## Background
An electronics brand sells camera drones to hikers and travellers through retail chains. It wants a foldable GPS quadcopter with a steadied 4K camera, small enough for a jacket pocket or day pack. The brand renews its supply contract every year and compares makers on returns, so the product must run for years unchanged and be repairable by exchanging whole assemblies. The maker is a consumer-electronics firm with its own assembly lines and the trade's usual suppliers: board assembly, die casting, machining, plastics and rubber moulding, extrusion, springs, stamping, printing, film cutting and painting.

## Goals
- Fly for 0.38 hours (about 23 minutes). The rating label reads 11.1 V and 75 W mean draw.
- Thrust of at least twice the weight, to hold position in wind.
- A picture that stays level and steady while the aircraft leans 30° to either side or yaws 25° either way. The camera looks from 30° up to straight down.
- Unfolds and folds by hand, 2,000 times. Whatever moves stays put at both ends.
- Battery exchanged by hand.
- A propeller cannot be fitted to the wrong motor.
- Lights tell nose from tail at dusk.

## Constraints
- 60,000 a year.
- At most 650 g ready to fly.
- Folded, with propellers on: at most 180 x 130 x 150 mm.
- Stands on a 15° slope, with at least 8 mm under the level camera. Touches down at up to 1 m/s, at worst on one side.
- Charges through USB-C (mouth 8.4 x 2.6 mm). Records to a microSD card (15 x 11 x 1 mm).
- A later model adds a forward sensor in the nose, with a face of 25 x 4.5 mm. Leave it a place.
- Used dry, at 0 to 40 °C.
- Battery to UN 38.3, with a case of UL 94 V-0 material.

---

## What the flight asks for
I aim for 550 g, so each rotor carries 1.35 N in hover. Twice the weight is 10.8 N, or 2.7 N a rotor. I size arms and hinges for 3.2 N.

The label sets the battery: 75 W x 0.38 h = 28.5 Wh. Three 3.7 V cells of 2.6 Ah in series give 28.9 Wh at 11.1 V.

Touchdown at 1 m/s, stopped in an assumed 3 mm, is 167 m/s². With the weight added, that is 97 N, all on one side at worst.

## Getting 330 mm into a pocket

| Choice | Option | At the brief's limits | Result |
|---|---|---|---|
| Rotors | 127 mm | 17 W x 160/127 = 21 W each; 93 W with electronics | over 75 W |
| | 160 mm | 4 x 17 W + 7.5 W = 75.5 W | chosen |
| Folding | all arms on upright pins | two blades a flank at one height must lie side by side: 2 x (31 body + 12 pod + 19 to the next hub + 12 blade) = 148 mm wide | over 130 mm |
| | front arms turn over, rear arms swing | 164 x 118 x 139 mm | chosen |
| Cells | side by side | 105 mm wide; leaves 12.5 mm a side for 24 mm motor pods | no room |
| | stacked | pack 37.8 x 104 x 27.2 mm | chosen |
| Steadying | in software | a 16:9 picture turned 30° keeps 57% of its width | loses the 4K |
| | moving camera, three axes | full picture | chosen |
| Legs | folding | saves height that the limit doesn't ask for, and adds joints | |
| | fixed | 139 mm of 150 | chosen |

The rotors stand 170 mm apart across and 165 mm along, so the blades pass with at least 5 mm between them.

Each front arm turns 180° about a level hinge skewed 26°, and ends upside down beside the body. Each rear arm swings 96° forward about an upright pivot. Both step up under the motor, so the folded pods lie one on the other with 0.3 mm between. One propeller hangs below and the other stays on top.

## Arms that hold themselves
A greased acetal cam, pressed by a coil spring onto a nylon seat, drives each arm from mid-fold to either stop. Its ramps rise 0.036 mm a degree and run on 10° past the stops, so the arm is always pressed home. At 30 N, that is 30 x 0.036 x 57.3 = 62 mN m before friction.

Thrust presses the front arm onto its stop: 3.2 N x 44 mm on a lug at 7.9 mm gives 18 N, and the cam adds 8 N. The rear arm's stop carries no thrust; there the cam alone holds against the motor's reaction, 36 mN m at peak. Its pivots, 19 mm apart, each take 3.2 x 62/19 = 10 N.

A hollow rivet closes cam, seat and spring into one cartridge. Its 3.4 mm bore passes the motor bundle (2.2 mm) and the light's wires (0.9 mm) on the hinge axis, where folding only twists them.

## A camera hung under the nose
Pan, roll and tilt each have a direct-drive motor, because slack in gear teeth would show in the picture. A peg in a curved slot stops each axis before its leads wind up. Four hollow silicone balls carry the gimbal. I estimate its swing at 21 to 93 Hz, below the rotors' 147 Hz in hover (8,800 rpm). Three headed posts keep it from dropping if a ball pulls out.

| Axis | Needs | Motor gives (rated / peak) |
|---|---|---|
| Rotor | 11 mN m hovering, about 26 at 3.1 N | 23 / 36 mN m |
| Pan | about 1.4 mN m | 4 / 7.5 mN m |
| Roll | about 0.6 mN m | 4 / 7.5 mN m |
| Tilt | about 0.2 mN m | 1.7 / 3.3 mN m |

The gimbal figures are estimated inertias brought to 100°/s in 0.05 s. Imbalance may add 0.2 mN m and the leads some drag. The tilt axis runs on its motor's bearings and a 4 x 7 x 2.5 mm idler bearing.

## Pieces and how they are made
At 60,000 a year, tools pay for nearly every shape. Most walls are 1.0 to 1.4 mm with 0.6° of draft. Deep edges where mould halves slide shut on each other lean 3°.

| Pieces | Material | Process | Why |
|---|---|---|---|
| Shell, frame, belly cover, spine panel, nose bezel, skids, gimbal and camera cases | PC-ABS | injection moulding | tough, and clear to radio |
| Top cover | ABS | injection moulding, painted | takes paint |
| Arms, arm covers, propellers | PA6-GF30 | injection moulding | stiff in thin sections |
| Cams; seats | acetal; PA6 | injection moulding | slide well on each other |
| Battery latch | acetal | injection moulding | slides in its guides |
| Battery case | PC-ABS V0 | injection moulding, welded | UL 94 V-0 |
| Nose window, light lenses | PC | injection moulding | passes light |
| Damper balls, battery button | silicone | rubber moulding | soft |
| Springs | spring steel | coiled | |
| Lens ring; idler axle | aluminium; brass | turned | round, small |
| Heat spreader | aluminium | stamped | flat |
| Duct cover, lens mask; cell barriers | PC film; card | die cut | flat |
| Boards | FR4 | board assembly | |

Motors, bearings, cells, camera module, radio, GPS receiver, compass, connectors, rivets and screws are bought.

The motor stubs are 6 mm over 5 mm flats for one hand and 7 mm over 4.4 mm for the other, so neither propeller goes onto the other's motor.

## Battery, boards and wires
The pack slides in from the tail on two rails. A latch catches behind the top cover's lip by 1.1 mm and travels 1.7 mm, so it clears by 0.6 mm. Its spring holds it up with 5 N. There is 1.8 mm over the cells for swelling, less 0.5 mm where the temperature sensors and the copper strips lie.

The drive board and GPS receiver sit under the top cover, and the flight board in the belly. A flat ribbon and the gimbal's cable run in a covered duct between the rails. The aerials lie in the skids' open channels. The compass is low in the left rear leg, away from motors and battery leads.

## Building and repairing it
1. Build the gimbal from its board downward, threading leads through each hollow shaft, and screw it under the nose.
2. Fit radio, skids, belly with flight board, duct cover and battery plug.
3. Complete each arm with cartridge, motor and light, then weld its cover on.
4. Lay the arms into the lower shell from above and close the upper frame over them.
5. Fit drive board, receiver, top cover, nose, pack and propellers.

An arm is exchanged whole. The top cover's screws lie under the glued spine panel, which is prised off first. With the top cover off and the pack out, a driver reaches the skid, gimbal and belly screws through holes in the frame. For two belly screws the drive board is lifted.

## Check against the brief
- **Flight time, 0.38 h:** missed. 28.9 Wh / 75.5 W = 0.38 h, with nothing left in the pack to land on. It needs cells that hold more at the same size, weight and peak current, as the pack is full and heavier ones raise the draw, and a controller that lands the aircraft while a reserve, yet to be worked out, remains.
- **Label, 11.1 V and 75 W:** voltage met; power missed on paper, as the sum is 75.5 W; rotors or electronics must save at least 0.5 W.
- **Thrust:** met on paper, 4 x 3.1 N / 5.4 N = 2.3. Full thrust exceeds the motors' rated torque, so it is for bursts; twice the weight, at about 22 of 23 mN m, needs a heat test, and the thrust on a nearly empty pack is to be worked out.
- **Steady picture:** range met: 35° of roll (30° asked) and 30° of pan (25°) each way, tilt from 45° up (30°) to 120° down (90°). Steadiness to be tested.
- **2,000 folds:** to be tested, above all the twisted wires. By hand: met, 55 N x 0.036 x 57.3 / 44 = 2.6 N at the motor, plus friction.
- **Holding at both ends:** met in flight, 62 against 36 mN m, and folded, where a motor's weight pulls with 19 g x 9.81 m/s² x 62 mm = 12 mN m. Missed at a 1 m/s touchdown: a 19 g motor x 167 m/s² x 44 mm = 140 mN m lifts the front arms off their stops for a moment, until the cams bring them back. Each front arm needs a catch that locks it open, sized for the whole arm; folding then takes a second finger.
- **Battery by hand:** the latch gives at 8 N; the plug's pull is to be measured. **Propeller mix-up:** met by the stubs' sizes.
- **Lights:** not shown, as the model sets no colours yet; front and rear diodes must differ. The rear lights show from below and from the side. From straight astern the arms would hide them, so each rear arm has a window in its tail face, with a diode behind it. The window looks 21° off straight astern, and through the wall 8 - 1.4 x tan 21° = 7.5 mm of its 8 mm stay open. Left and right therefore have a mould each.
- **Mass:** not shown. 550 g is the aim, of 650 g allowed; pieces and wires are still to be added up.
- **Folded size:** met, 164 x 118 x 139 mm of 180 x 130 x 150 mm.
- **15° slope:** to be tested. Sideways it stands to about 25°; fore and aft to 17° if the centre of mass, about 100 mm up, lies within 10 mm of the rotors' centre: the feet reach 42 mm forward, and (42 - 10) / 100 is the tangent of 17.7°.
- **Ground clearance:** met, 15 mm on flat ground with the camera level. The skids' height comes from a 15° slope that runs cornerwise under the camera while the gimbal holds it level: the height of its axes less the corner's reach is 33.3 - 23.5 = 9.8 mm, against 8 mm. Skids 4 mm lower would leave 5.8 mm. Fully rolled and tilted 40° up, a corner is left only about 3 mm, which a touchdown can use up, so the controller must level the camera before landing.
- **Touchdown:** to be tested. One-sided, it pulls each inner skid screw with about 100 N; their hold in the plastic is to be worked out first.
- **USB-C and microSD:** met, with openings of 9.2 x 3.5 mm and 11.6 x 1.6 mm. Charging at 0.5 A takes over 5 hours.
- **Nose sensor:** the opening is met at 30.8 x 5.5 mm for 25 x 4.5 mm. The front arms' wires cross close behind it, so its depth is open and must be settled with the brand.
- **0 to 40 °C, dry:** to be tested. Gimbal and hinges are unsealed.
- **UN 38.3:** to be tested. **V-0 case:** met for tray, lid and head; the acetal latch outside them isn't V-0, and the button's silicone is yet to be rated. The closed lid parts the latch from the cells; whether it may stay acetal is to be asked of the brand.

Two more points stay open: the front hinge's bearings are only about 5 mm apart, so thrust loads the outer one with some 27 N and the arm can lean by 0.8°. Less play or bearings set wider must cure that. At the pan stop, the gimbal passes the front leg with less than 2 mm; its swing on the balls is to be worked out, and the stop drawn in if they can touch.

## No reserve to land on, no lock on the front arms
The model below still has the old cells and front hinges. Both changes hold up release: they guard against a fall and a loose rotor.

design.py (build123d, millimetres) builds the pieces and their assembly, and ends with product, the parts list, where each made piece names the folder of its shop programs. Its other words: bodies: what moves as one, the first standing still; joins: how the copies of a body hold; joints: a tree, each at 0 in the pose drawn; after: joints that move first; holds_by: the pair that keeps a setting, or hand, or load; stops: copies that meet at the end of a range; followers: pushed along until they touch; springs: their two ends; cables: drawn only; order: each copy with the way it comes from, and how far; show: about six seconds of the product at work; comes_out: pulls right out; yearly: how many are made in a year; spec: the ratings, loads, sizes and flows of such a product; drives: what moves each axis; tools: tool points with their payload; balances: it walks, flies, swims or balances. Part 1 of 4:

FILE: design.py
"""Folding GPS camera quadcopter: x to its left, y to its tail, z up. Pieces are drawn with the floor at GROUND_Z; STAND lifts them all to z = 0."""
import math
from collections import namedtuple
from functools import cache

from build123d import *


# ---------------------------------------------------------------- moulding
WALL = 1.2
DRAFT = 0.6                     # degrees
SHUT_OFF, FLARE = 3, 30         # degrees: the lean of a notch's edge, where core and cavity shut on each other; the facet that gives a deep notch this edge
FILLET, TIGHT = 0.6, 0.3        # inside corners between walls, and where room is short
VESTIGE = 0.6                   # room for what is left of a gate
PLAY = 0.2                      # running fits between mouldings
PILOT, CLEAR, BOSS, HEAD = 1.35, 1.9, 3.7, 3.6          # for 1.7 mm thread-forming screws
PILOT_S, CLEAR_S, BOSS_S, HEAD_S = 1.1, 1.6, 3.0, 3.0   # for 1.4 mm screws

# ---------------------------------------------------------------- axes
ROTOR_X, ROTOR_Y = 85, 82.5
HINGE_Z = 102.5                 # front barrels; both kinds of arm are drawn from this level
FRONT_HINGE, FRONT_SKEW, FRONT_FOLD = (30, -60), 26, 180
FRONT_SWEEP = 21                # the open front arm points this far forward
REAR_HINGE, REAR_FOLD = (27, 60), 96
REAR_REACH = math.dist(REAR_HINGE, (ROTOR_X, ROTOR_Y))
REAR_SWEEP = math.degrees(math.atan2(ROTOR_Y - REAR_HINGE[1], ROTOR_X - REAR_HINGE[0]))
PAN_Y, TILT_Y, GIMBAL_Z = -46, -57, 29.3
PAN_RANGE, ROLL_RANGE, TILT_RANGE = (-32, 32), (-37, 37), (-47, 122)    # from stop to stop; the controller stays 2 degrees inside. Tilt counts downward

# ---------------------------------------------------------------- body
KEEL_Z, CHINE_Z, LEDGE_Z, DECK_Z = 87, 91.3, 95.2, 112
FLOOR_Z = KEEL_Z + WALL
NOSE_Y, NOSE_X, NOSE_R = -79.4, 22.3, 2
CHEEK = (30, -72.6)             # tip of the cheek in front of each barrel
BROW = (33.3, -69.2)            # corner of the cover above it
WAIST_X, WAIST_Y = 31, (-31, 31)
HIP_X, HIP_Y, HIP_R = 33.3, (34, 72), 2
HIP_NOTCH = (28.2, 30.6, 45, 50)                        # a shallow recess in the keel's edge: x and y, from and to
BAY_X, BAY_Y, BAY_Z = 19.2, -29.5, (89.9, 117.5)        # battery bay
BAY_WALL = 1.5
TAIL = (BAY_X, 78.5)
ROOF_Z, ROOF_END = BAY_Z[1] + WALL, 58
SEAM_NOSE_Z, SEAM_Z = 114.7, 117.3
NOTCH_X, NOTCH_Y, NOTCH_Z = 25, (-23.5, 26), 122.2      # the cover is cut back over the waist
EAVE_X, WAIST_RAIL = 32.6, (27.4, 121.9)                # the rail's outer edge
SPINE = [(-84, 19.4, 123.7, 117.6), (-64, 18.6, 126.0, 119.1), (-40, 18.2, 127.9, 120.4), (-15, 17.8, 129.2, 121.1),
         (10, 17.2, 129.5, 121.3), (35, 16.4, 128.5, 120.9), (60, 15.4, 126.3, 120.0), (84, 14.4, 123.2, 118.8)]
SPINE_CROWN = 0.5               # the rows: y, half width of the spine, height of its edge, height of the eave
FOREHEAD = [(NOSE_Y, 121.5), (-64, 126.2)]
NAPE = [(62, 126.5), (TAIL[1], 121.5)]
PANEL_Y, PANEL_INSET, PANEL_T = (-62.5, 59.5), 1.2, 1.1
PANEL_TAB, PANEL_TAB_Z = (1.5, 2.5, 1.1), 123.2         # carries the panel's gate, inside the cover: half width at its foot and its root, thickness
COVER_NOTCH_Y = 66.5
BEZEL, BEZEL_Z, BEZEL_R, BEZEL_T = (44.4, 15.2), 108, 3.6, 2.0
WINDOW, WINDOW_T = (41.6, 12.4), 1.0
CHIN_X, CHIN_Z, CHIN_DEPTH, CHIN_SLOPE = (18, 20.3), 97.3, 1.4, 35
BELLY_X, BELLY_Y, BELLY_Z = 21, (1, 66), 71
APRON_X, APRON_Y, APRON_Z = 27, (56, 76), 80
GRILLE, GAUGE_Y, GAUGE_PITCH = (8, 25), 47, 2.2

# ---------------------------------------------------------------- arms (z from HINGE_Z)
ARM_TOP, ARM_WALL = 9, 1.4
LEDGE, SHEAR = 0.55, 0.2        # a cover's weld: it is sunk onto a ledge, through a step that is this much too narrow on each side
POD_D, POD_R = 24, 0.6
FRONT_WIDTH, FRONT_KNEE = 12, (-25, -31.8)              # the underside rises between these, across the hinge
BARREL_D, BARREL_END, BARREL_FLAT = 17.8, -9, 7.4
POCKET_END, POCKET_HALF = BARREL_END - 0.3, 9.6
BEVEL = (-50, -17.5, 3, 4.2)    # along the front arm from, to; depth, height
LENS_SPAN, LENS_WIDTH, LENS_HEIGHT = (-44, -29.3), 5, 2.3
REAR_WIDTH, REAR_BOTTOM, REAR_POD_BOTTOM = 12.4, -7, 0.3
REAR_KNEE, REAR_SLOTS_Y = (45, 49), (-3.1, -1.03, 1.03, 3.1)
REAR_WINDOW = (34, 42)          # along the rear arm from, to; it shows the light toward the tail

# ---------------------------------------------------------------- rotors (z from HINGE_Z)
MOTOR_Z = 5.6                   # seat in the pod
BELL_D, BELL_Z, BELL_CROWN_D, BELL_WINDOWS = 23.4, (9.5, 18.6, 22.2), 17.5, 9
PROP_Z, HUB_D, HUB_H, HUB_WAIST, BLADE_BLEND = 22.5, 14, 9.6, 4.2, 1.5
STUBS, STUB_H = {"A": (6, 5), "B": (7, 4.4)}, 6         # across and over the flats: neither hand fits the other's motor
CAP_D, CAP_H = 8.6, 1.5
PROP_ANGLES = (45, -47)
BLADE = [(4.6, 4.2, -3.8, 6.1, 2.3, 3.8), (8, 4.2, -4.6, 6.1, 1.9, 2.4), (11.5, 5.1, -7.2, 6.2, 1.3, 1.8), (15, 6.1, -10.0, 6.2, 0.7, 1.6),
         (21, 7.1, -12.1, 6.2, 0.3, 1.4), (27, 7.5, -11.8, 6.2, 0.8, 1.3), (33, 7.4, -11.0, 6.1, 1.5, 1.3), (39, 7.2, -10.1, 6.1, 2.1, 1.2),
         (45, 6.8, -9.2, 6.0, 2.7, 1.2), (51, 6.4, -8.3, 6.0, 3.3, 1.2), (57, 5.9, -7.3, 5.9, 3.8, 1.1), (63, 5.3, -6.3, 5.9, 4.2, 1.1),
         (69, 4.6, -5.3, 5.8, 4.6, 1.0), (74, 3.9, -4.3, 5.7, 5.0, 1.0), (77, 3.2, -3.4, 5.7, 5.2, 1.0), (79, 2.2, -2.2, 5.6, 5.3, 0.9),
         (80, 1.0, -0.9, 5.5, 5.4, 0.9)]                # radius; y and z of both edges; thickness
BLADE_EDGE, BLADE_CAMBER = 0.8, 0.04                    # the edges are thick enough to fill

# ---------------------------------------------------------------- skids
GROUND_Z = -4                   # keeps a level camera 8 clear on a slope of 15 degrees
SKID_OUT = [(-2, 49.4), (64, 42.6), (KEEL_Z, 26.4)]     # z, x of the outer face
SKID_IN = [(-2, 42.2), (40, 37.8), (50, 36.4), (58, 34.4), (64, 31.9), (70, 27.9), (78, 21.9), (KEEL_Z, 15)]
LEG_FRONT = [(6, -50.1), (64, -41.5), (KEEL_Z, -38)]     # z, y of the middle
LEG_REAR = [(6, 54.7), (64, 44), (KEEL_Z, 38)]
SKID_T, SKID_BEVEL, RUNNER_Z = 6.4, 1.9, 0.8
FEET_X, FEET_Y, SOLE_RIM, SOLE_DEPTH = (42.3, 48.4), ((-42, -31), (33.5, 44.5)), 0.9, 0.9

# ---------------------------------------------------------------- gimbal
BALL_X, BALL_Y, BALL_Z, BALL_D, BALL_H = 20.5, (-65.3, -16.7), 79, 12.6, 8
PLATE_T, PLATE_WAIST, PLATE_Y, LOBE_R = 4, 14.3, (-68, -14), 6.3
TAB = (7.5, -71.8)
PAN_POD_D, PAN_POD_Z = 21, (60.5, 70.5)
PAN_BOSS_D, PAN_BOSS_Z = 20.4, 79.5
NECK_WIDTH, NECK_Y = 13, (-25.5, -13.8)
NECK_FRONT, NECK_REAR = [(NECK_Y[0], 51), (-35, PAN_POD_Z[0])], [(NECK_Y[1], 49), (-30.5, PAN_POD_Z[1])]
ROLL_POD_D, ROLL_CAP_Y = 23, -9
YOKE_X, YOKE_POD_D, YOKE_H = (21.7, 29.3), 22.4, 15.2   # from here on y and z count from the tilt axis
YOKE_BAR, YOKE_CORNER, YOKE_HUB_D, YOKE_COVER_T = (25, 31), 23, 22, 1.0
CAMERA_W, CAMERA_H, CAMERA_Y, CAMERA_R = 42.2, 36.4, (-13, 15), 1.6
LENS_X, RING_D, RING_H, RING_CHAMFER = 6.4, 28, 1.8, 0.5
CAMERA_VENT, CAMERA_VENT_D, CAMERA_VENT_PITCH, CAMERA_VENT_ROWS = (-16.4, 12.8), 1.25, 2.2, (6, 5, 4)
GILLS, GILL_PITCH, GILL_W, GILL_Y = 10, 3.1, 1.2, 6.5
NECK_VENTS, ROOT_VENTS = (-16.3, -12.1, 2.6, 2.1, 3), (-54, -43.5, -5.6, 2.8, 5)    # from, to, lowest, pitch, count
COVER_SCREWS_Y = (-9.2, 19.7)   # on each side of the yoke
LATCH_X, LATCH_Y, LATCH_TOP = 9.5, (68.6, 73.6), 126

# ---------------------------------------------------------------- hinge cartridges
# A hollow rivet closes the spring's force within each cartridge, and leads the wires through it. Cam and seat are greased, and meet on helical
# ramps that crest at half the fold and run on past both stops. With 30 N at a stop and 55 N at the crest, an arm is pressed onto its stop
# with 0.045 N m and leaves it at 0.08 N m, twice the rotor's peak torque.
RAMP, CREST, OVERRUN = 0.036, 3, 10                     # mm a degree; in degrees, half the crest's flat and the run past a stop
Detent = namedtuple("Detent", "fold d body ear lobes flank coils fitted free")      # lobes: inner and outer radius, angle; flank: half a lobe, in degrees
FRONT_DETENT = Detent(FRONT_FOLD, 8.8, 3.0, 5.0, [(3.35, 4.35, 0), (2.15, 3.15, 180)], 80, 7, 14.7, 18.3)       # two tracks, as the fold is half a turn
REAR_DETENT = Detent(REAR_FOLD, 7.4, 2.4, 4.9, [(2.15, 3.65, angle) for angle in (0, 120, 240)], 45, 4, 9.1, 11.2)
SPRING_D, SPRING_WIRE, EAR_W, KEY_PLAY = 6.6, 1.0, 2.2, 0.1
RIVET_D, RIVET_BORE, RIVET_HEAD, RIVET_ROLL = 4, 3.4, (6.6, 0.3), (5.4, 0.4)
SEAT_T, FRONT_SEAT_SQUARE, REAR_SEAT_KEY, SEAT_LEAD, WIRE_D = 2, 10, (9.6, 7.6), 0.6, 3.6
JOURNAL_D, FLANGE_D, FLANGE = 12, 14, (-19.4, -16.55)   # front, along the hinge
SADDLE, END_WALL, BARREL_PLATE = (-16.5, -15), (-22.9, -19.55), -7.7
TONGUE = (2.6, 3.6)             # of the upper frame, over the journal: its thickness, and where it ends above the axis
LUG_R, LUG_T, LUG_STOPS = 9, 5, (6.9, 8.9)              # these bear 20 N on the motor
PIVOT_D, PIVOT_L, SOCKET_DEPTH, SHIM_T = 9.8, 2.0, 2.2, 0.3     # rear
REAR_SEAT, PASSAGE_Z = DECK_Z + SOCKET_DEPTH - 0.1 - HINGE_Z, 1.2

# ---------------------------------------------------------------- motors
MOTOR_BASE_D, MOTOR_BASE_T, STATOR_D, STATOR_H = 21, 3, 18, 6
MOTOR_HOLES = [(6, 0), (-6, 0), (0, 8), (0, -8)]        # M2 on 12 and 16 mm
MOTOR_WIRES = (-5.8, 5.2)
GIMBAL_MOTOR_D, GIMBAL_MOTOR_L, GIMBAL_STATOR_R, GIMBAL_ROTOR_R = 17, 10, 5.5, 5.3
PAN_MOTOR_Z, ROLL_MOTOR_Y = PAN_BOSS_Z - WALL, -16.6    # the stators' faces
TILT_MOTOR_D, TILT_EAR_R, TILT_EAR_X, TILT_EAR_T = 13.4, 8.3, 25.3, 0.8
AXLE_D, AXLE_FLATS, AXLE_BORE, AXLE_END = 4, 3.2, 2.4, 18.1
BOND, WELL_D, WELL_BOSS = 0.1, 3.2, 5.3                 # play in the axles' seats; wells that lead a driver to the rotors' screws
IDLER_D, IDLER_W = 7, 2.5                               # bearing MR74
PAN_STOP, ROLL_STOP, TILT_STOP = (12.6, 2.2), (9.55, 1.7), (7.2, 1.5)       # each axis has a peg in a curved slot: radius, the peg's diameter
ROLL_STOP_DEPTH, TILT_PIN_L = 1.8, 5

# ---------------------------------------------------------------- boards, pack and screws
DRIVE_BOARD, DRIVE_AT, DRIVE_HOLES = (34, 58, 1.2), (0, 9, 121.7), (13.5, 8)
FLIGHT_BOARD, FLIGHT_AT, FLIGHT_HOLES = (33, 44, 1.0), (0, 33, 79), (12.5, 18)
GIMBAL_BOARD, GIMBAL_AT, GIMBAL_HOLES = (25, 19.4, 1.0), (0, -25.4, 75.5), (10, 7.2)
PACK_BOARD, PACK_BOARD_Y = (34.6, 24.8, 1.0), 69.6      # brings the USB-C receptacle, 9.25 high, to the pack's face
LIGHT_BOARD, LIGHT_HOLE = (18, 7, 0.8), -6.3
PHASE_PADS, BATTERY_PADS, LIGHT_PLUGS = (10.7, 18.6), (3, 0), (12.8, 2.4)      # places on the boards, in their own x and y
DRIVE_RIBBON, GPS_PLUG, LIGHT_PADS = (0, -7), (0, -25), 6.8
FLIGHT_RIBBON, FLIGHT_PLUGS = (0, 16), [(-8, 1.5), (11.3, 2), (11.3, 7.5)]           # gimbal, radio, compass
GIMBAL_PLUGS = [(0, 7), (-6, -7), (6, -7), (-6, -2), (6, -2)]                       # supply, pan, roll, tilt, camera
PLUG_H, CELL_TAB, TAB_PADS = 2.3, (6, 0.2), (11, 10.2)       # a cell's tab; its pads lie along the pack board's upper and lower edge
STRIP_PADS, STRIP_X, THERMISTOR_PLUG = [(6.9, 2), (6.9, -4.2)], -4, (-11.8, 5.6)
BATTERY_LEAD = 2.4              # 1.5 mm2 in silicone
FRONT_LIGHT, REAR_LIGHT = (-39, 5.3, -2.6), (36.9, 0, -1.6)     # the rear board's end lies just behind the slots in the knee
GPS, GPS_Y = 22, -43
PACK_X, PACK_Y, PACK_Z, PACK_WALL = 18.9, (-24, 80), (90, 117.2), 1.0
PACK_SPLIT, LAP, DIRECTOR = sum(PACK_Z) / 2, (0.45, 0.8), (0.38, 0.33)      # the tongue and the weld's ridge: width, height
CELL, CELL_Y = (35, 82, 7.8), 23                        # 1.8 is left over the stack for swelling
CELL_Z = [PACK_Z[0] + PACK_WALL + CELL[2] * (i + 0.5) for i in range(3)]
BARRIER, BARRIER_R, TAB_SLOT = (32.4, 23, 0.25), 1, (7, 1.2)
THERMISTOR, THERMISTORS_AT = (3.6, 12, 0.5), [(1.2, 50), (5.2, 50)]
PACK_LEAD, GRIP_X, GRIP_RIBS, GRIP_H = 1.5, 6.5, (76.6, 78.5), 2.6      # the nose's chamfers; ribs under the tail, to pinch against the latch
CARD, CARD_Z = (11, 15, 1), 0.2 - CAMERA_H / 2          # microSD; its edge lies just inside the camera's underside
COMPASS, COMPASS_Z = (3.6, 1.6, 14), 22                 # in the left rear leg, 80 from the battery's leads and from every motor
USB_X, BUTTON_X, PACK_LIGHTS = 8, -11.5, (-6, -3.6, -1.2, 1.2)
LATCH_TRAVEL, LIP_Z = 1.7, 122.3                        # it catches by 1.1 and lets go with 0.6 to spare
LATCH_SPRING_D, LATCH_SPRING_WIRE, LATCH_SPRING_COILS, LATCH_SPRING_FREE = 3, 0.4, 8, 10.4     # 5 N, and 8 N when pressed
PLUG_Z, PLUG_EAR = PACK_SPLIT - 3, (11.5, -27.3)
BRACE_T, BRACE_Z = 1.0, PLUG_Z - 0.5                    # the webs behind the plug's posts: thickness at the top, and its level
FRAME_SCREWS, COVER_SCREWS, COVER_SEAT_Z = [(17, -34), (22.2, 44), (22.2, 72)], [(7, -58), (8, 52)], 123
COVER_FLOAT = 0.5               # the cover is located at its rear screws, beside the latch; its front seats are slots, this much longer each way
BELLY_SCREWS, MOUNT_SCREWS = [(13.5, 7.5), (13.5, 58.5)], [(4.5, -66.4), (9, -22)]
SKID_SCREW_X, SKID_KEY, SKID_HEAD = (17.2, 23.6), (19.3, 21.5, 1.7), 7.2     # two screws in each leg, and between them a key: from, to, half width
SKID_PAD_Z, DRIVER_D = FLOOR_Z + WALL, 4
KEY_H, SPRUE = 1.4, (13, 14)    # the keys' height; the stub of the shell's sprue, inside the belly
RAIL_X, DUCT_X, DUCT_Y, DUCT_Z, DUCT_COVER_T = (8.9, 10.1), 7.3, (-26, -19.5, 16), 89.3, 0.3       # the cables' duct between the pack's rails
FRONT_GRIP, REAR_GRIP = (14.7, -50, 118.5), (19.2, 50, 121.3)       # where each arm's wires are held
AIR_SLIT, AIR_SLIT_Y = 0.8, (-19, 22)
DROP_PINS, DROP_PIN_Z = [(0, -63.5), (10.3, -37.6), (-10.3, -37.6)], 84.9
GIMBAL_CABLE = (0, -21)
RIBBON_X, GIMBAL_CABLE_X = -1.7, 5.4
CAMERA_SCREWS, MODULE_SCREWS, MODULE_Y = (18.3, 15.4), [(-10.5, -10.5), (13.5, 10.5)], 7.5
SPREADER, SPREADER_R, ENCODER_Z = (26, 18, 0.8), 2, 4.5


# ================================================================ sketches and features
ADD, CUT, KEEP = Mode.ADD, Mode.SUBTRACT, Mode.INTERSECT
SIDE = Plane.YZ                                         # sketch y, z; depth along x
END = Plane(origin=(0, 0, 0), x_dir=(1, 0, 0), z_dir=(0, -1, 0))    # sketch x, z; depth toward the nose
HINGE = Plane(origin=(*FRONT_HINGE, HINGE_Z), x_dir=(math.cos(math.radians(FRONT_SKEW)), math.sin(math.radians(FRONT_SKEW)), 0),
              z_dir=(0, 0, 1))                          # x along the left front hinge


def lean(height, draft=DRAFT):
    return abs(height) * math.tan(math.radians(draft))


def turned(point, angle, about=(0, 0)):
    c, s = math.cos(math.radians(angle)), math.sin(math.radians(angle))
    return (about[0] + point[0] * c - point[1] * s, about[1] + point[0] * s + point[1] * c, *point[2:])


def between(table, at):
    """Straight-line reading of a table of (place, value)."""
    (a, u), (b, v) = next((pair for pair in zip(table, table[1:]) if at <= pair[1][0]), table[-2:])
    return u + (v - u) * (at - a) / (b - a)


def both(half):
    """A symmetric outline from its left half."""
    return [*half, *[(-p[0], *p[1:]) for p in reversed(half)]]


def pairs(points):
    return [(side * p[0], *p[1:]) for p in points for side in (1, -1)]


def rect(x0, x1, y0, y1, r=0):
    return [(x0, y0, r), (x1, y0, r), (x1, y1, r), (x0, y1, r)]


def inset(points, by, least=0):
    """The outline moved inward, by one size or by one for each side. A point's third number is its corner radius, which stays at least so large."""
    n = len(points)
    by = by if isinstance(by, list) else [by] * n
    way = math.copysign(1, sum(points[i - 1][0] * p[1] - p[0] * points[i - 1][1] for i, p in enumerate(points)))
    moved = []
    for i, p in enumerate(points):
        here = Vector(*p[:2])
        a, b = (here - Vector(*points[i - 1][:2])).normalized(), (Vector(*points[(i + 1) % n][:2]) - here).normalized()
        turn = way * a.cross(b).Z
        q = here + (b * by[i - 1] - a * by[i]) / turn
        r = p[2] if len(p) > 2 else 0
        moved.append((q.X, q.Y, r and max(r - math.copysign(1, turn) * min(by[i - 1], by[i]), least, 0.25)))
    return moved


def sketch(points, at=0, on=Plane.XY):
    """A face from an outline with rounded corners."""
    corners, edges = [], []
    for i, p in enumerate(points):
        here, r = Vector(*p[:2], at), p[2] if len(p) > 2 else 0
        a, b = ((Vector(*points[k % len(points)][:2], at) - here).normalized() for k in (i - 1, i + 1))
        half = math.radians(a.get_angle(b)) / 2
        reach = r / math.tan(half)
        corners.append([here + a * reach, here + (a + b).normalized() * (r / math.sin(half) - r), here + b * reach] if r else [here])
    for corner, following in zip(corners, corners[1:] + corners[:1]):
        if len(corner) == 3:
            edges.append(Edge.make_three_point_arc(*corner))
        edges.append(Edge.make_line(corner[-1], following[0]))
    return Face(Wire(edges)).moved(on.location)


def lofted(*levels, on=Plane.XY):
    """A solid through (outline, height) levels."""
    return Solid.make_loft([sketch(points, at, on).outer_wire() for points, at in levels], ruled=True)


def prism(points, start, end, draft=DRAFT, on=Plane.XY):
    """The outline at start, extruded to end and narrowing by the draft."""
    if not draft:
        return Solid.extrude(sketch(points, start, on), on.z_dir * (end - start))
    return lofted((points, start), (inset(points, lean(end - start, draft)), end), on=on)


def spindle(profile, at=(0, 0), on=Plane.XY):
    """A solid of revolution from (diameter, height) points."""
    outline = [(0, profile[0][1]), *[(p[0] / 2, *p[1:]) for p in profile], (0, profile[-1][1])]
    return Solid.revolve(sketch(outline, 0, Plane.XZ), 360, Axis.Z).moved(on.location * Pos(at[0], at[1]))


def post(at, d, start, end, draft=DRAFT, on=Plane.XY):
    """A round pin, d across at start."""
    return spindle([(d, start), (d - 2 * lean(end - start, draft), end)], at, on)


def flatted(d, flats, start, end, draft=0, on=Plane.XY):
    """A round with two flats that face the sketch's y."""
    return (post((0, 0), d, start, end, draft, on) & prism(rect(-d, d, -flats / 2, flats / 2), start, end, draft, on))


def oblong(at, d, start, end, reach, draft=DRAFT):
    """A post that is drawn out along y, by reach each way."""
    def outline(r, z):
        spot = lambda x, y: Vector(at[0] + x, at[1] + y, z)
        return Wire([edge for s in (1, -1) for edge in (Edge.make_three_point_arc(spot(s * r, s * reach), spot(0, s * (reach + r)), spot(-s * r, s * reach)),
                                                        Edge.make_line(spot(-s * r, s * reach), spot(-s * r, -s * reach)))])
    return Solid.make_loft([outline(d / 2, start), outline(d / 2 - lean(end - start, draft), end)], ruled=True)


def curved_slot(stop, angles, start, end, draft=DRAFT, on=Plane.XY):
    """The way of a peg, at its radius, between two angles from the plane's x; it bears on the round ends."""
    r, d = stop
    half = d / 2 + 0.15
    first, last = (angle + way * math.degrees(0.12 / r) for angle, way in zip(angles, (1, -1)))

    def outline(half, z):
        at = lambda radius, angle: Vector(*turned((radius, 0), angle), z)
        tip = lambda angle, way: Vector(*turned((r, way * half), angle), z)
        middle = (first + last) / 2
        return Wire([Edge.make_three_point_arc(at(r + half, first), at(r + half, middle), at(r + half, last)),
                     Edge.make_three_point_arc(at(r + half, last), tip(last, 1), at(r - half, last)),
                     Edge.make_three_point_arc(at(r - half, last), at(r - half, middle), at(r - half, first)),
                     Edge.make_three_point_arc(at(r - half, first), tip(first, -1), at(r + half, first))])
    return Solid.make_loft([outline(half, start), outline(half - lean(end - start, draft), end)], ruled=True).moved(on.location)


def edges_at(shape, level, on=Plane.XY):
    return shape.edges().filter_by(lambda e: all(abs(on.to_local_coords(e @ t).Z - level) < 0.001 for t in (0, 0.5, 1)))


def eased(hollow, mouth, r=FILLET, on=Plane.XY):
    """A hollow with its corners rounded, all but the edges of its mouth."""
    hollow = hollow.solid()
    return hollow.fillet(r, hollow.edges() - edges_at(hollow, mouth, on))


def twin(*solids):
    return [*solids, *[s.mirror(Plane.YZ) for s in solids]]


def pad(points, start, end, draft=DRAFT, on=Plane.XY, mode=ADD):
    add(prism(points, start, end, draft, on), mode=mode)


def pocket(points, mouth, floor, draft=DRAFT, on=Plane.XY):
    pad(points, mouth, floor, draft, on, CUT)


def bosses(places, d, top, root, on=Plane.XY):
    add([post(at, d, top, root, -DRAFT, on) for at in places])


def holes(places, d, mouth, floor, draft=0, on=Plane.XY):
    add([post(at, d, mouth, floor, draft, on) for at in places], mode=CUT)


def pilots(places, d, mouth, floor, on=Plane.XY):
    """Cored holes for thread-forming screws; d is their size halfway down the screw."""
    holes(places, d + 2 * lean(2), mouth, floor, DRAFT, on)


def counterbores(places, d, head_d, mouth, seat, end, on=Plane.XY):
    add([spindle([(head_d + 2 * lean(seat - mouth), mouth), (head_d, seat), (d, seat), (d, end)], at, on) for at in places], mode=CUT)


# ================================================================ the skin
def hinge_point(along, across, r=0):
    return turned((along, across, r), FRONT_SKEW, FRONT_HINGE)


def arm_point(along, across, r=0):
    """From the front motor, along its arm and rearward across it, in the frame of the hinge."""
    return turned((along, across, r), -FRONT_SWEEP - FRONT_SKEW, FRONT_POD)


FRONT_POD = turned((ROTOR_X - FRONT_HINGE[0], -ROTOR_Y - FRONT_HINGE[1]), -FRONT_SKEW)
ARM = Plane(origin=(*FRONT_POD, 0), x_dir=(*turned((1, 0), -FRONT_SWEEP - FRONT_SKEW), 0), z_dir=(0, 0, 1))
ALONG = Plane(origin=HINGE.origin, x_dir=HINGE.y_dir, z_dir=HINGE.x_dir)    # sketch across the hinge and up; depth along it
NOSE = Plane(origin=(0, NOSE_Y, DECK_Z), x_dir=(1, 0, 0), z_dir=(0, -1, -lean(1)))
FLANK = [hinge_point(POCKET_END, POCKET_HALF), hinge_point(0.5, POCKET_HALF), (WAIST_X, WAIST_Y[0]), (WAIST_X, WAIST_Y[1]),
         (HIP_X, HIP_Y[0], HIP_R), (HIP_X, HIP_Y[1], HIP_R), TAIL]
SHELL_PLAN = both([(NOSE_X, NOSE_Y), CHEEK, hinge_point(-5.2, -POCKET_HALF), hinge_point(POCKET_END, -POCKET_HALF), *FLANK])
ROOM_PLAN = both([(NOSE_X, NOSE_Y), hinge_point(POCKET_END, -12.4), *FLANK])
CHINE = [4.2, 3.6, 3.2, 2]                              # how far waist, step, hip and tail slope in at the keel
FRAME_PLAN = both([(NOSE_X, NOSE_Y), (*BROW, 2), (EAVE_X, WAIST_Y[0] - 2), (WAIST_X, WAIST_Y[0]), (WAIST_X, WAIST_Y[1]),
                   (HIP_X, HIP_Y[0], HIP_R), (HIP_X, HIP_Y[1], HIP_R), TAIL])
COVER_PLAN = both([(NOSE_X, NOSE_Y), (*BROW, 2), (EAVE_X, WAIST_Y[0]), (NOTCH_X, NOTCH_Y[0]), (NOTCH_X, NOTCH_Y[1]),
                   (HIP_X, HIP_Y[0], HIP_R), (HIP_X, HIP_Y[1], HIP_R), TAIL, (BAY_X, COVER_NOTCH_Y)])


@cache
def shell_body(wall=0):
    """The lower shell's outside, or what lies one wall inside it."""
    plan = ROOM_PLAN if wall else SHELL_PLAN
    half = [0] * (len(plan) // 2 - 5) + CHINE
    slope = [*half, CHINE[-1], *half[::-1], 0]
    chine = inset(plan, wall + lean(DECK_Z - CHINE_Z))
    keel = inset(chine, [s * (1 - wall / 7) + lean(CHINE_Z - KEEL_Z) for s in slope], wall)
    with BuildPart() as body:
        add(lofted((keel, KEEL_Z + wall), (chine, CHINE_Z + 0.4 * wall), (inset(plan, wall), DECK_Z)))
        if not wall:
            fillet([e for e in body.faces().sort_by(Axis.Z)[0].edges() if e.center().Y < CHEEK[1] and e.length > 6], NOSE_R)
    return body.part


@cache
def deck(sink=0):
    """All that lies under the seam of the silver cover."""
    with BuildPart() as below:
        pad([(-90, 105), (90, 105), (90, SEAM_Z - sink), (WAIST_Y[0], SEAM_Z - sink), (BROW[1], SEAM_NOSE_Z - sink), (-90, SEAM_NOSE_Z - sink)], -45, 45, 0, SIDE)
        add(lofted((rect(-EAVE_X, EAVE_X, WAIST_Y[0], HIP_Y[0]), SEAM_Z - sink), (rect(-NOTCH_X, NOTCH_X, *NOTCH_Y), NOTCH_Z - sink)))
    return below.part


@cache
def crown(sink=0):
    """All that lies under the cover's top: the arched spine between two sloping flanks."""
    def section(y, half, z, eave):
        edge, z = half - sink / 4, z - sink
        eave = between([(edge, z), (HIP_X - sink / 4, eave - sink)], 40)
        side = [(edge, y, z), (40, y, eave), (40, y, 100), (-40, y, 100), (-40, y, eave), (-edge, y, z)]
        return Wire([*[Edge.make_line(a, b) for a, b in zip(side, side[1:])], Edge.make_three_point_arc(side[-1], (0, y, z + SPINE_CROWN), side[0])])
    return Solid.make_loft([section(*row) for row in SPINE])


@cache
def cover_body(wall=0):
    with BuildPart() as body:
        pad(inset(COVER_PLAN, wall + lean(1)), SEAM_NOSE_Z - 1, 135)
        add(crown(wall * 1.15), mode=KEEP)
        for table, span in ((FOREHEAD, (-85, -45)), (NAPE, (85, 45))):
            pocket([*[(y, between(table, y) - wall * 1.05) for y in span], (span[1], 140), (span[0], 140)], -40, 40, 0, SIDE)
    return body.part


@cache
def belly_body(wall=0):
    plan = inset(rect(-BELLY_X, BELLY_X, *BELLY_Y, 3), wall)
    apron = inset(rect(-APRON_X, APRON_X, *APRON_Y, 3), wall)
    with BuildPart() as body:
        add(lofted((inset(plan, [4, 2, 4, 2], wall), BELLY_Z + wall), (inset(plan, lean(12)), BELLY_Z + 4 + wall / 2), (plan, KEEL_Z)))
        add(lofted((inset(apron, 1.5, wall), APRON_Z + wall), (inset(apron, lean(5.5)), APRON_Z + 1.5 + wall), (apron, KEEL_Z)))
        if not wall:
            fillet(body.edges(Select.NEW), FILLET)
    return body.part


def front_plan():
    """The front arm from its root to the neck under the motor."""
    return [arm_point(-62, 0), arm_point(-15.5, 0, 4), arm_point(-8.5, -6), arm_point(-2, -1), arm_point(-2, FRONT_WIDTH),
            arm_point(-48.2, FRONT_WIDTH)]


def barrel_plan(end, front, rear, wall=0):
    """The barrel from above: it runs out in the arm's rear face."""
    face = sorted(arm_point(along, FRONT_WIDTH - wall)[1::-1] for along in (-70, -30))
    return [(end, front), (between(face, front), front), (between(face, rear), rear), (end, rear)]


def front_underside(rise=0):
    """All that lies above the front arm's underside, or above a face so much higher."""
    low, high = FRONT_KNEE[0] + rise / 2, FRONT_KNEE[1] + rise / 2
    return prism([(12, -ARM_TOP + rise), (low, -ARM_TOP + rise, 3 + rise), (high, rise, 3 - rise), (-60, rise), (-60, 12), (12, 12)], -25, 60, 0, SIDE)


def front_bevel(grow=0):
    start, end, depth, height = BEVEL
    return lofted((rect(start + 3 - grow, end - 3 + grow, -2, -0.1 + 1.25 * grow), ARM_TOP - height - 0.2),
                  (rect(start - grow, end + grow, -2, depth + 0.2 + 1.25 * grow), ARM_TOP + 0.2), on=ARM)


def waisted(points, level, low, high):
    """An extrusion that is widest at the mould's parting."""
    return lofted((inset(points, lean(level - low)), low), (points, level), (inset(points, lean(high - level)), high))


def pod(at, bottom):
    return spindle([(POD_D, bottom, POD_R), (POD_D - 2 * lean(ARM_TOP - bottom), ARM_TOP)], at)


@cache
def front_body():
    with BuildPart() as body:
        add(waisted(front_plan(), 0, -ARM_TOP, ARM_TOP))
        add(pod(FRONT_POD, 0))
        add(front_underside(), mode=KEEP)
        add(front_bevel(), mode=CUT)
        add(post((0, 0), BARREL_D, BARREL_END - 1, 26, 0, SIDE) & waisted(barrel_plan(BARREL_END, -BARREL_FLAT, 10), 0, -ARM_TOP, ARM_TOP))
    return body.part


def rear_plan():
    half, neck = REAR_WIDTH / 2, REAR_REACH - POD_D / 2
    return [(0, -half), (neck + 0.6, -half, 4), (neck + 5, -half - 3), (neck + 5, half + 3), (neck + 0.6, half, 4), (0, half)]


def rear_underside(rise=0):
    low, high = REAR_KNEE[0] - rise / 2, REAR_KNEE[1] - rise / 2
    return prism([(-10, REAR_BOTTOM + rise), (low, REAR_BOTTOM + rise, 3.5 - rise), (high, REAR_POD_BOTTOM + rise, 2.5 + rise), (90, REAR_POD_BOTTOM + rise),
                  (90, 14), (-10, 14)], -25, 25, 0, END)


@cache
def rear_body():
    level = REAR_POD_BOTTOM
    with BuildPart() as body:
        add(waisted(rear_plan(), level, REAR_BOTTOM, ARM_TOP))
        add(spindle([(REAR_WIDTH - 2 * lean(level - REAR_BOTTOM), REAR_BOTTOM), (REAR_WIDTH, level), (REAR_WIDTH - 2 * lean(ARM_TOP - level), ARM_TOP)]))
        add(pod((REAR_REACH, 0), level))
        add(rear_underside(), mode=KEEP)
    return body.part


def blade_section(r, y0, y1, z0, z1, thick, below=0):
    """An aerofoil across the blade; with below, the region under its mean line instead."""
    chord = math.hypot(y1 - y0, z1 - z0)
    normal = Vector(0, z1 - z0, y0 - y1).normalized()
    places = (0, 0.1, 0.3, 0.65, 1)
    mean = [Vector(r, y0 + (y1 - y0) * f, z0 + (z1 - z0) * f) + normal * (4 * BLADE_CAMBER * chord * f * (1 - f)) for f in places]
    if below:
        ends = [mean[-1], mean[-1] - Vector(0, below, 0), Vector(r, y1 - below, -below), Vector(r, y0 + below, -below), mean[0] + Vector(0, below, 0), mean[0]]
        return Wire([Edge.make_spline(mean, parameters=list(places)), *[Edge.make_line(a, b) for a, b in zip(ends, ends[1:])]])
    up = Vector(0, 0, 1 / normal.Z)
    halves = [(BLADE_EDGE + (thick - BLADE_EDGE) * f) / 2 for f in (0.15, 0.75, 1, 0.65, 0)]
    top, bottom = ([p + up * (h * side) for p, h in zip(mean, halves)] for side in (1, -1))
    return Wire([Edge.make_spline(top, parameters=list(places)), Edge.make_line(top[-1], bottom[-1]),
                 Edge.make_spline(bottom, parameters=list(places)), Edge.make_line(bottom[0], top[0])])


def skid_section(y, z, across, wall=0, reach=0):
    """The skid's bar at (y, z), its thickness along across; with wall, the channel in it, which is open inboard."""
    points = []
    for side in (1, -1):
        half = SKID_T / 2 - wall
        bevel = SKID_BEVEL - wall * 0.6
        depth = between(SKID_OUT, z) - between(SKID_IN, z)
        row = []
        for offset, table, shift in ((half + lean(depth + reach), SKID_IN, -reach), (half, SKID_OUT, -bevel - wall * (1 + (z > 64) * 0.2)),
                                     (half - bevel, SKID_OUT, -wall * (1 + (z > 64) * 0.2))):
            height = z + side * offset * across[1]
            row.append((between(table, height) + shift, y + side * offset * across[0], height))
        points += row[::side]
    return Wire.make_polygon(points)


def skid_runs(wall=0, reach=0, top=KEEL_Z):
    """The loop as lengths of bar: for each leg its haunch, shank and heel, then the runner."""
    runs, heel, knee = [], LEG_FRONT[0][0], LEG_FRONT[1][0]
    ends = []
    for leg, way in ((LEG_FRONT, 1), (LEG_REAR, -1)):
        level = lambda z: skid_section(between(leg, z), z, (way, 0), wall, reach)
        runs.append(Solid.make_loft([level(z) for z in (knee, 70, 78, top)]))
        runs.append(Solid.make_loft([level(z) for z in (heel, 25, 40, 50, 58, knee)]))
        r = heel - RUNNER_Z
        arc = [(math.cos(math.radians(a)), math.sin(math.radians(a))) for a in (0, 22.5, 45, 67.5, 90)]
        bend = [skid_section(leg[0][1] + way * r * (1 - c), heel - r * s, (way * c, s), wall, reach) for c, s in arc]
        runs.append(Solid.make_loft(bend))
        ends.append(bend[-1])
    return [*runs, Solid.make_loft(ends, ruled=True)]


def skid_feet():
    top = GROUND_Z + 2.5
    return [prism([(a, GROUND_Z), (b, GROUND_Z), (b + 0.8, top), (a - 0.8, top)], *FEET_X, DRAFT, SIDE) for a, b in FEET_Y]


def skid_soles(mouth=-1):
    return [prism(inset(rect(*FEET_X, *span, 1.2), SOLE_RIM), GROUND_Z + SOLE_DEPTH, GROUND_Z + mouth, -2) for span in FEET_Y]


def plate_plan():
    """A damper plate without its four round lobes."""
    (front, rear), w = BALL_Y, PLATE_WAIST
    return both([(w - 2, PLATE_Y[0], 6), (BALL_X - 1.9, front - LOBE_R + 0.5), (BALL_X + 3, front + LOBE_R - 1.5), (w, front + 10.5, 4),
                 (w, rear - 10.5, 4), (BALL_X + 3, rear - LOBE_R + 1.5), (BALL_X - 1.9, rear + LOBE_R - 0.5), (w - 2, PLATE_Y[1], 6)])


BALLS = pairs([(BALL_X, y) for y in BALL_Y])


def yoke_plan(x):
    corner = YOKE_CORNER + (x - YOKE_X[1]) * 0.4
    return both([(x, -YOKE_POD_D), (x, corner), (x - YOKE_BAR[1] + corner, YOKE_BAR[1])])


def camera_half(end, wall=0):
    """One half of the camera's case, from the joint to its end face at y = end."""
    with BuildPart() as half:
        pad(inset(rect(-CAMERA_W / 2, CAMERA_W / 2, -CAMERA_H / 2, CAMERA_H / 2, CAMERA_R + 0.6), wall), 0, -end + math.copysign(wall, end), on=END)
        if not wall:
            fillet(half.faces().sort_by(Axis.Y)[-(end > 0)].edges(), CAMERA_R - 0.4)
    return half.part


# ================================================================ body
HINGE_SCREWS_AT = (-12.2, 8.2)  # along and across the hinge
HINGE_SCREWS = [hinge_point(HINGE_SCREWS_AT[0], side * HINGE_SCREWS_AT[1])[:2] for side in (-1, 1)]
SKID_SEATS = [between(leg, KEEL_Z - 3) for leg in (LEG_FRONT, LEG_REAR)]
INNER_SKID_SCREWS, OUTER_SKID_SCREWS = ([(x, y) for y in SKID_SEATS] for x in SKID_SCREW_X)
SKID_SCREWS, SKID_PILOT = INNER_SKID_SCREWS + OUTER_SKID_SCREWS, 6.4


def arm_slot():
    """The slot of the left rear arm, at the ledge. Its ends are the arm's two stops."""
    half, x = REAR_WIDTH / 2, BAY_X + BAY_WALL - 0.02
    face = lambda angle, across: sorted(turned((along, across), angle, REAR_HINGE) for along in (-20, 60))
    front = between(face(REAR_SWEEP - REAR_FOLD, -half), WAIST_X - lean(DECK_Z - HINGE_Z)) + 0.3
    stop = [(x, between(face(REAR_SWEEP, half + 0.4), x)), (HIP_X, between(face(REAR_SWEEP, half - 0.05), HIP_X))]
    return [(x, front), (WAIST_X + 1, front), (HIP_X + 1, between(stop, HIP_X + 1)), stop[0]]


def flank(edge, angle, side, gap=0.1):
    """From inside to outside, the line of a facet on a notch's edge. The notch's face runs out at angle, and the facet turns from it to one side."""
    return [turned((along, side * gap), angle + side * FLARE, edge) for along in (-3, 4 + 2 * gap)]


def slot_flare():
    """A slim facet on each edge of the rear arm's slot, so that the edges lean"""
    _, front, rear, inner = arm_slot()
    back = lean(DECK_Z - LEDGE_Z)
    angle = math.degrees(math.atan2(rear[1] - inner[1], rear[0] - inner[0]))
    plan = flank((WAIST_X - back, front[1]), 0, -1) + flank((HIP_X - back, between([inner, rear], HIP_X - back)), angle, 1)[::-1]
    return prism(plan, LEDGE_Z, DECK_Z + 1, -SHUT_OFF)


def mouth_flare(end):
    """The same at the battery's mouth, where it leads the pack in: widest at the deck, it runs out toward z = end"""
    plan = lambda gap: both(flank(TAIL, 90, -1, gap))
    return lofted((plan(0.1 + lean(DECK_Z - BAY_Z[0], SHUT_OFF)), DECK_Z), (plan(0.1 + 0.15 * (end > DECK_Z)), end))


def hinge_seat(reach, inner, outer):
    """Saddle and end wall of the left front hinge, from the hinge's level up or down to reach; the wall takes the square of the cartridge's seat.
    Two webs, from inner to outer, tie them; the lower ones are also the lug's stops."""
    half = (FRONT_SEAT_SQUARE + KEY_PLAY) / 2
    with BuildPart() as seat:
        pad(rect(END_WALL[0], SADDLE[1] - 0.1, -outer, outer), 0, reach, -DRAFT, HINGE)
        pocket(rect(END_WALL[1], SADDLE[0] + 0.1, -inner, inner, 0.8), 0, reach, DRAFT, HINGE)
        if reach < 0:
            pocket(rect(END_WALL[1] - 0.02, SADDLE[0] + 0.12, -outer - 1, outer + 1), 0, -LUG_T / 2, DRAFT, HINGE)
        holes([(0, 0)], JOURNAL_D + PLAY, SADDLE[0] - 1, SADDLE[1] + 1, on=ALONG)
        holes([(0, 0)], RIVET_ROLL[0] + 0.6, END_WALL[0] - 2, END_WALL[1] + 1, on=ALONG)
        for side, depth in ((half + lean(half), half), (half + VESTIGE, 2 * VESTIGE)):      # the step at its mouth takes the vestige of the seat's gate
            pocket(rect(END_WALL[1] - SEAT_T - PLAY, END_WALL[1] + 1, -side, side), 0, math.copysign(depth, reach), DRAFT, HINGE)
    return seat.solids()


def skid_key(y, start, end, play=0):
    return prism(inset(rect(*SKID_KEY[:2], y - SKID_KEY[2], y + SKID_KEY[2], 0.5), -play), start, end, 1)

def journal_notch(gap=0):
    half = (JOURNAL_D + PLAY) / 2 - gap
    return prism(both([(half, 0), (half + lean(10, SHUT_OFF), 10)]), POCKET_END - TONGUE[0] - 0.1, POCKET_END + 2, 0, ALONG)


def shell_notches():
    """What is open to the rim: arm slots, hinge seats, the battery's mouth with the notch for its grip, and the room for a nose sensor."""
    reach = prism(rect(SADDLE[1], POCKET_END + 0.1, -8, 8), -JOURNAL_D, 11, -SHUT_OFF, HINGE)
    journal = [journal_notch() & reach, post((0, 0), JOURNAL_D + PLAY, POCKET_END - WALL - 0.5, POCKET_END + 2, 0, ALONG) & reach]
    return [*twin(prism([(x, y, FILLET) for x, y in arm_slot()], LEDGE_Z, DECK_Z + 1, -DRAFT), slot_flare(), *journal),
            prism(rect(-BAY_X, BAY_X, 70, TAIL[1] + 0.5), BAY_Z[0], DECK_Z + 1, -DRAFT), mouth_flare(BAY_Z[0]),
            prism(rect(-GRIP_X - 1, GRIP_X + 1, GRIP_RIBS[0] - 1.2, TAIL[1] + 1), KEEL_Z - 1, BAY_Z[0] + 1, -SHUT_OFF),
            prism(rect(-17, 17, NOSE_Y - 1, NOSE_Y + 2), BEZEL_Z - 4.5, DECK_Z + 1, -SHUT_OFF)]


def chin(grow=0):
    """The arched recess under the nose window."""
    return prism(inset(both([(CHIN_X[1], KEEL_Z - 3 - DECK_Z), (CHIN_X[0], CHIN_Z - DECK_Z, 5.5)]), -grow), 1, -CHIN_DEPTH - grow, CHIN_SLOPE, NOSE)


def plug_brace():
    """A web from the plug's post to the nearest frame boss. It takes the push and the pull of the pack."""
    way = Vector(*FRAME_SCREWS[0]) - Vector(*PLUG_EAR)
    on = Plane((*PLUG_EAR, 0), x_dir=way, z_dir=(0, 0, 1))
    return prism(rect(0, way.length, -BRACE_T / 2, BRACE_T / 2), BRACE_Z, FLOOR_Z - 0.1, -DRAFT, on)


def make_lower_shell():
    slot = arm_slot()
    inner, outer, front = BAY_X - 0.07, BAY_X + BAY_WALL + 0.2, PACK_Y[0] + 2
    walls = [[(inner, front), (outer, front), (outer, 80), (inner - 1.5, 80), (inner - 1.5, 74.5), (inner, 71)],
             rect(BAY_X + 0.7, 34, slot[0][1] - 1.8, slot[0][1] + 0.1),
             [(BAY_X + 0.7, slot[3][1] - 0.4), (slot[2][0], slot[2][1] - 0.1), (slot[2][0], slot[2][1] + 2), (BAY_X + 0.7, slot[3][1] + 1.6)]]
    rooms = (shell_body(WALL) - twin(*[prism(w, KEEL_Z, DECK_Z) for w in walls])).solids()
    with BuildPart() as shell:
        add(shell_body())
        add([eased(room, DECK_Z, TIGHT if room.center().Y > REAR_HINGE[1] else FILLET) for room in rooms], mode=CUT)
        ribs = [post(REAR_HINGE, REAR_WIDTH, LEDGE_Z, KEEL_Z, -DRAFT), prism(rect(*RAIL_X, PACK_Y[0] + 12, 80), KEEL_Z, BAY_Z[0]),
                prism(rect(DUCT_X, RAIL_X[0] + 0.4, *DUCT_Y[1:]), KEEL_Z, DUCT_Z)]
        ribs += [prism([(BAY_X + 0.7, REAR_HINGE[1] - 3.5), (REAR_HINGE[0] + 3.5, REAR_HINGE[1] - 3.5), (REAR_HINGE[0] + 3.5, between(slot[:1:-1], REAR_HINGE[0] + 3.5) + 0.5),
                        (BAY_X + 0.7, slot[3][1] + 0.5)], LEDGE_Z, KEEL_Z, -DRAFT)]
        ribs += [prism(rect(RAIL_X[0] + 0.6, BAY_X + 0.6, y, y + 1.1), KEEL_Z, BAY_Z[0] - 0.3) for y in (-10, 18, 46)]
        ribs += [prism(rect(SADDLE[1] - 0.6, HINGE_SCREWS_AT[0], a, a + 1.6), -0.5, KEEL_Z - HINGE_Z, -DRAFT, HINGE) for a in (-8.8, 7.2)]
        ribs += [prism(rect(BAY_X + 0.7, 33, y - 2.6, y + 2.6), SKID_PAD_Z, KEEL_Z, -DRAFT) for y in SKID_SEATS]
        ribs += [prism(rect(13, 33, SKID_SEATS[0] + y - 0.55, SKID_SEATS[0] + y + 0.55), FLOOR_Z + 6, KEEL_Z, -DRAFT) for y in (-3, 3)]     # stiffen the floor over the front leg
        add(shell_body(WALL / 2) & Compound(twin(ribs[0].fuse(*ribs[1:], *hinge_seat(FLOOR_Z - HINGE_Z - 0.3, *LUG_STOPS)))))
        pad(rect(-CHIN_X[1], CHIN_X[1], FLOOR_Z - 0.3 - DECK_Z, CHIN_Z + 0.4 - DECK_Z), -WALL / 2 - 0.2, -WALL - CHIN_DEPTH - 0.2, 0, NOSE)
        add(shell_notches(), mode=CUT)
        add(chin(), mode=CUT)
        bosses(pairs(FRAME_SCREWS + HINGE_SCREWS), BOSS - 0.2, DECK_Z, FLOOR_Z - 0.1)
        bosses(pairs([PLUG_EAR]), BOSS, PLUG_Z, FLOOR_Z - 0.1)
        add(twin(plug_brace()))
        pilots(pairs(FRAME_SCREWS + HINGE_SCREWS), PILOT, DECK_Z, DECK_Z - 5)
        pilots(pairs([PLUG_EAR]), PILOT, PLUG_Z, PLUG_Z - 5)
        add([spindle([(PIVOT_D + PLAY + 0.4, LEDGE_Z), (PIVOT_D + PLAY, LEDGE_Z - 0.3), (PIVOT_D + PLAY, LEDGE_Z - SOCKET_DEPTH), (7.5, LEDGE_Z - SOCKET_DEPTH),
                      (7, FLOOR_Z + 1.2)], at) for at in pairs([REAR_HINGE])], mode=CUT)
        add(twin(*[skid_key(y, KEEL_Z + 0.1, KEEL_Z - KEY_H) for y in SKID_SEATS]))
        add(post(SPRUE, 3.1, KEEL_Z + 0.1, KEEL_Z - KEY_H, 2))
        add(twin(prism(rect(*HIP_NOTCH, 0.5), KEEL_Z - 1, KEEL_Z + 0.45)), mode=CUT)
        holes(pairs(BELLY_SCREWS + MOUNT_SCREWS + SKID_SCREWS), CLEAR, KEEL_Z - 1, SKID_PAD_Z + 0.1)
        holes(pairs(INNER_SKID_SCREWS[1:]), HEAD, FLOOR_Z, FLOOR_Z + FILLET)      # flat seats in the foot of the bay's walls
        pocket(rect(-4, 6.9, GIMBAL_CABLE[1] - 2.5, GIMBAL_CABLE[1] + 3.5, 1), KEEL_Z - 1, FLOOR_Z + 0.5, 0)
        pocket(rect(-7.2, 7.2, BELLY_Y[0] + 4, BELLY_Y[0] + 13, 1), KEEL_Z - 1, FLOOR_Z + 0.5, 0)      # cables to the belly
    return shell.part


DUCT_PLAN = both([(DUCT_X - 0.2, DUCT_Y[0], 1), (DUCT_X - 0.2, DUCT_Y[1], 0.5), (RAIL_X[0] - PLAY, DUCT_Y[1], 0.5), (RAIL_X[0] - PLAY, DUCT_Y[2], 1)])


def make_duct_cover():
    """A film that keeps the ribbon and the gimbal's cable down, clear of the sliding pack."""
    with BuildPart() as cover:
        pad(DUCT_PLAN, 0, DUCT_COVER_T, 0)
    return cover.part


def trough(wall=0):
    return prism(rect(-21.3 - wall, 21.3 + wall, -40, 40), ROOF_Z - wall, 126, -DRAFT)


def vault(grow=0):
    """The hollow under the upper frame: the battery's tunnel and a wire channel on each side."""
    sides = prism(inset(rect(-WAIST_X, WAIST_X, BAY_Y - WALL, HIP_Y[0] - 0.3), WALL - grow), DECK_Z - 1, 125) & deck(1.45 - grow)
    return sides - trough(WALL - grow), prism(rect(-BAY_X - 0.2 - grow, BAY_X + 0.2 + grow, BAY_Y + 2, 90), DECK_Z - 1, BAY_Z[1] + grow)


def wire_grip(at, angle):
    """A fork across an arm's wires. They are bedded in it with silicone, so that folding does not work their solder joints."""
    on = Plane((*at[:2], 0), x_dir=(*turned((1, 0), angle), 0), z_dir=(0, 0, 1))
    return prism(rect(-0.55, 0.55, -3.1, 3.1), at[2] + 1.2, DECK_Z + WALL - 0.1, -DRAFT, on) - prism(rect(-2, 2, -2, 2), at[2] - 1.35, at[2] + 2, -DRAFT, on)


def make_upper_frame():
    plan, floor = inset(FRAME_PLAN, WALL + lean(6)), DECK_Z + WALL
    with BuildPart() as frame:
        add(prism(FRAME_PLAN, DECK_Z, 125) & deck())
        pad(rect(-BAY_X - BAY_WALL, BAY_X + BAY_WALL, BAY_Y - WALL, ROOF_END), DECK_Z, ROOF_Z)
        rail = [(NOTCH_X + 0.2, ROOF_Z), (WAIST_RAIL[0] + 0.2, ROOF_Z), (*WAIST_RAIL, 0.7), (NOTCH_X + 0.2, WAIST_RAIL[1] + 0.1)]
        add(twin(prism(rail, -NOTCH_Y[1], -NOTCH_Y[0], 0, END)))
        add(eased(trough(), 126), mode=CUT)
        nose = both([plan[0], plan[1], (plan[2][0], WAIST_Y[0] - 3), (plan[3][0] - 2, WAIST_Y[0] - 0.1)])
        hip = [(BAY_X + BAY_WALL + 0.1, HIP_Y[0] + 0.5), (plan[5][0], HIP_Y[0] + 0.5), plan[6], (BAY_X + BAY_WALL + 0.1, TAIL[1] - 2.2)]
        add([eased(tray, 125) for tray in (prism(nose, floor, 125, -DRAFT), *twin(prism(hip, floor, 125, -DRAFT)))], mode=CUT)
        add(twin(wire_grip(FRONT_GRIP, 90), wire_grip(REAR_GRIP, 56)))
        channels, tunnel = vault()
        add([eased(channels, DECK_Z - 1, TIGHT), eased(tunnel, DECK_Z - 1), mouth_flare(SEAM_Z)], mode=CUT)
        seat, = hinge_seat(DECK_Z - HINGE_Z + 0.3, LUG_R + 0.4, LUG_R + 0.4 + WALL)
        add(twin(seat & prism(rect(0, 40, NOSE_Y + WALL + 0.45, -40), HINGE_Z, floor, -DRAFT)))
        fillet(edges_at(frame.part, DECK_Z) & frame.edges(Select.NEW), TIGHT)
        tongue = journal_notch(0.1) & prism(rect(POCKET_END - TONGUE[0] + 0.1, POCKET_END - 0.1, -6.35, 6.35), TONGUE[1], DECK_Z - HINGE_Z + 0.3, -DRAFT, HINGE)
        add(twin(tongue - post((0, 0), JOURNAL_D + PLAY, -14, -8, 0, ALONG)))
        bosses(pairs([REAR_HINGE]), REAR_WIDTH - 0.3, SEAM_Z - 0.1, floor - 0.1)
        add(twin(prism(rect(BAY_X + BAY_WALL - 0.5, REAR_HINGE[0], REAR_HINGE[1] - 3.5, REAR_HINGE[1] + 3.5), SEAM_Z - 0.1, floor - 0.1, -DRAFT)))
        socket = DECK_Z + SOCKET_DEPTH
        add([spindle([(PIVOT_D + PLAY + 0.4, DECK_Z), (PIVOT_D + PLAY, DECK_Z + 0.3), (PIVOT_D + PLAY, socket),
                      (RIVET_ROLL[0] + 0.6, socket), (RIVET_ROLL[0] + 0.6, ROOF_Z)], at) for at in pairs([REAR_HINGE])], mode=CUT)
        midway = Plane((*REAR_HINGE, 0), x_dir=(*turned((1, 0), REAR_SWEEP - REAR_FOLD / 2), 0), z_dir=(0, 0, 1))
        add(twin(flatted(REAR_SEAT_KEY[0] + PLAY, REAR_SEAT_KEY[1] + KEY_PLAY, socket - 0.1, socket + SEAT_T, DRAFT, midway)), mode=CUT)
        add(twin(prism(rect(BAY_X + BAY_WALL + 0.1, 24.2, 42, 46, 1), floor, 125, -DRAFT)), mode=CUT)
        holes(pairs(FRAME_SCREWS + HINGE_SCREWS), CLEAR, DECK_Z, floor + 0.1)
        holes(pairs(FRAME_SCREWS[1:]), HEAD - 0.2, floor, 125, -DRAFT)
        bosses(pairs(COVER_SCREWS[:1]), BOSS, COVER_SEAT_Z, floor - 0.1)
        bosses(pairs(COVER_SCREWS[1:]), BOSS, COVER_SEAT_Z, ROOF_Z - 0.1)
        pilots(pairs(COVER_SCREWS), PILOT, COVER_SEAT_Z, ROOF_Z - 0.1)
        bosses(board_holes(DRIVE_HOLES, DRIVE_AT), BOSS, DRIVE_AT[2], ROOF_Z - 0.1)
        pilots(board_holes(DRIVE_HOLES, DRIVE_AT), PILOT, DRIVE_AT[2], BAY_Z[1] - 0.1)
        add(twin(prism(rect(GPS / 2 + 0.2, GPS / 2 + 1.4, GPS_Y - 8, GPS_Y + 5), floor - 0.1, floor + 2.8)))       # fence for the receiver
        add(frame_windows(), mode=CUT)
        # With the top cover off and the pack out, a driver reaches the screws of skids, gimbal and belly; for two of the belly's the drive board is lifted.
        holes(pairs(SKID_SCREWS + MOUNT_SCREWS[1:] + BELLY_SCREWS), DRIVER_D, DECK_Z - 1, ROOF_Z + 0.1, -DRAFT)
    return frame.part


def frame_windows():
    """Ways for the front arms' wires, and for the battery's leads and the ribbon."""
    return [prism(rect(-6.4, 6.4, -76.5, -63.5, 1.5), DECK_Z - 1, DECK_Z + 2, 0), prism(rect(-17, 17, BAY_Y + 0.6, PACK_Y[0] + 0.5, 1), BAY_Z[1] - 1, ROOF_Z + 1, 0)]


def board_holes(corner, at=(0, 0)):
    return [(at[0] + sx * corner[0], at[1] + sy * corner[1]) for sx in (1, -1) for sy in (1, -1)]
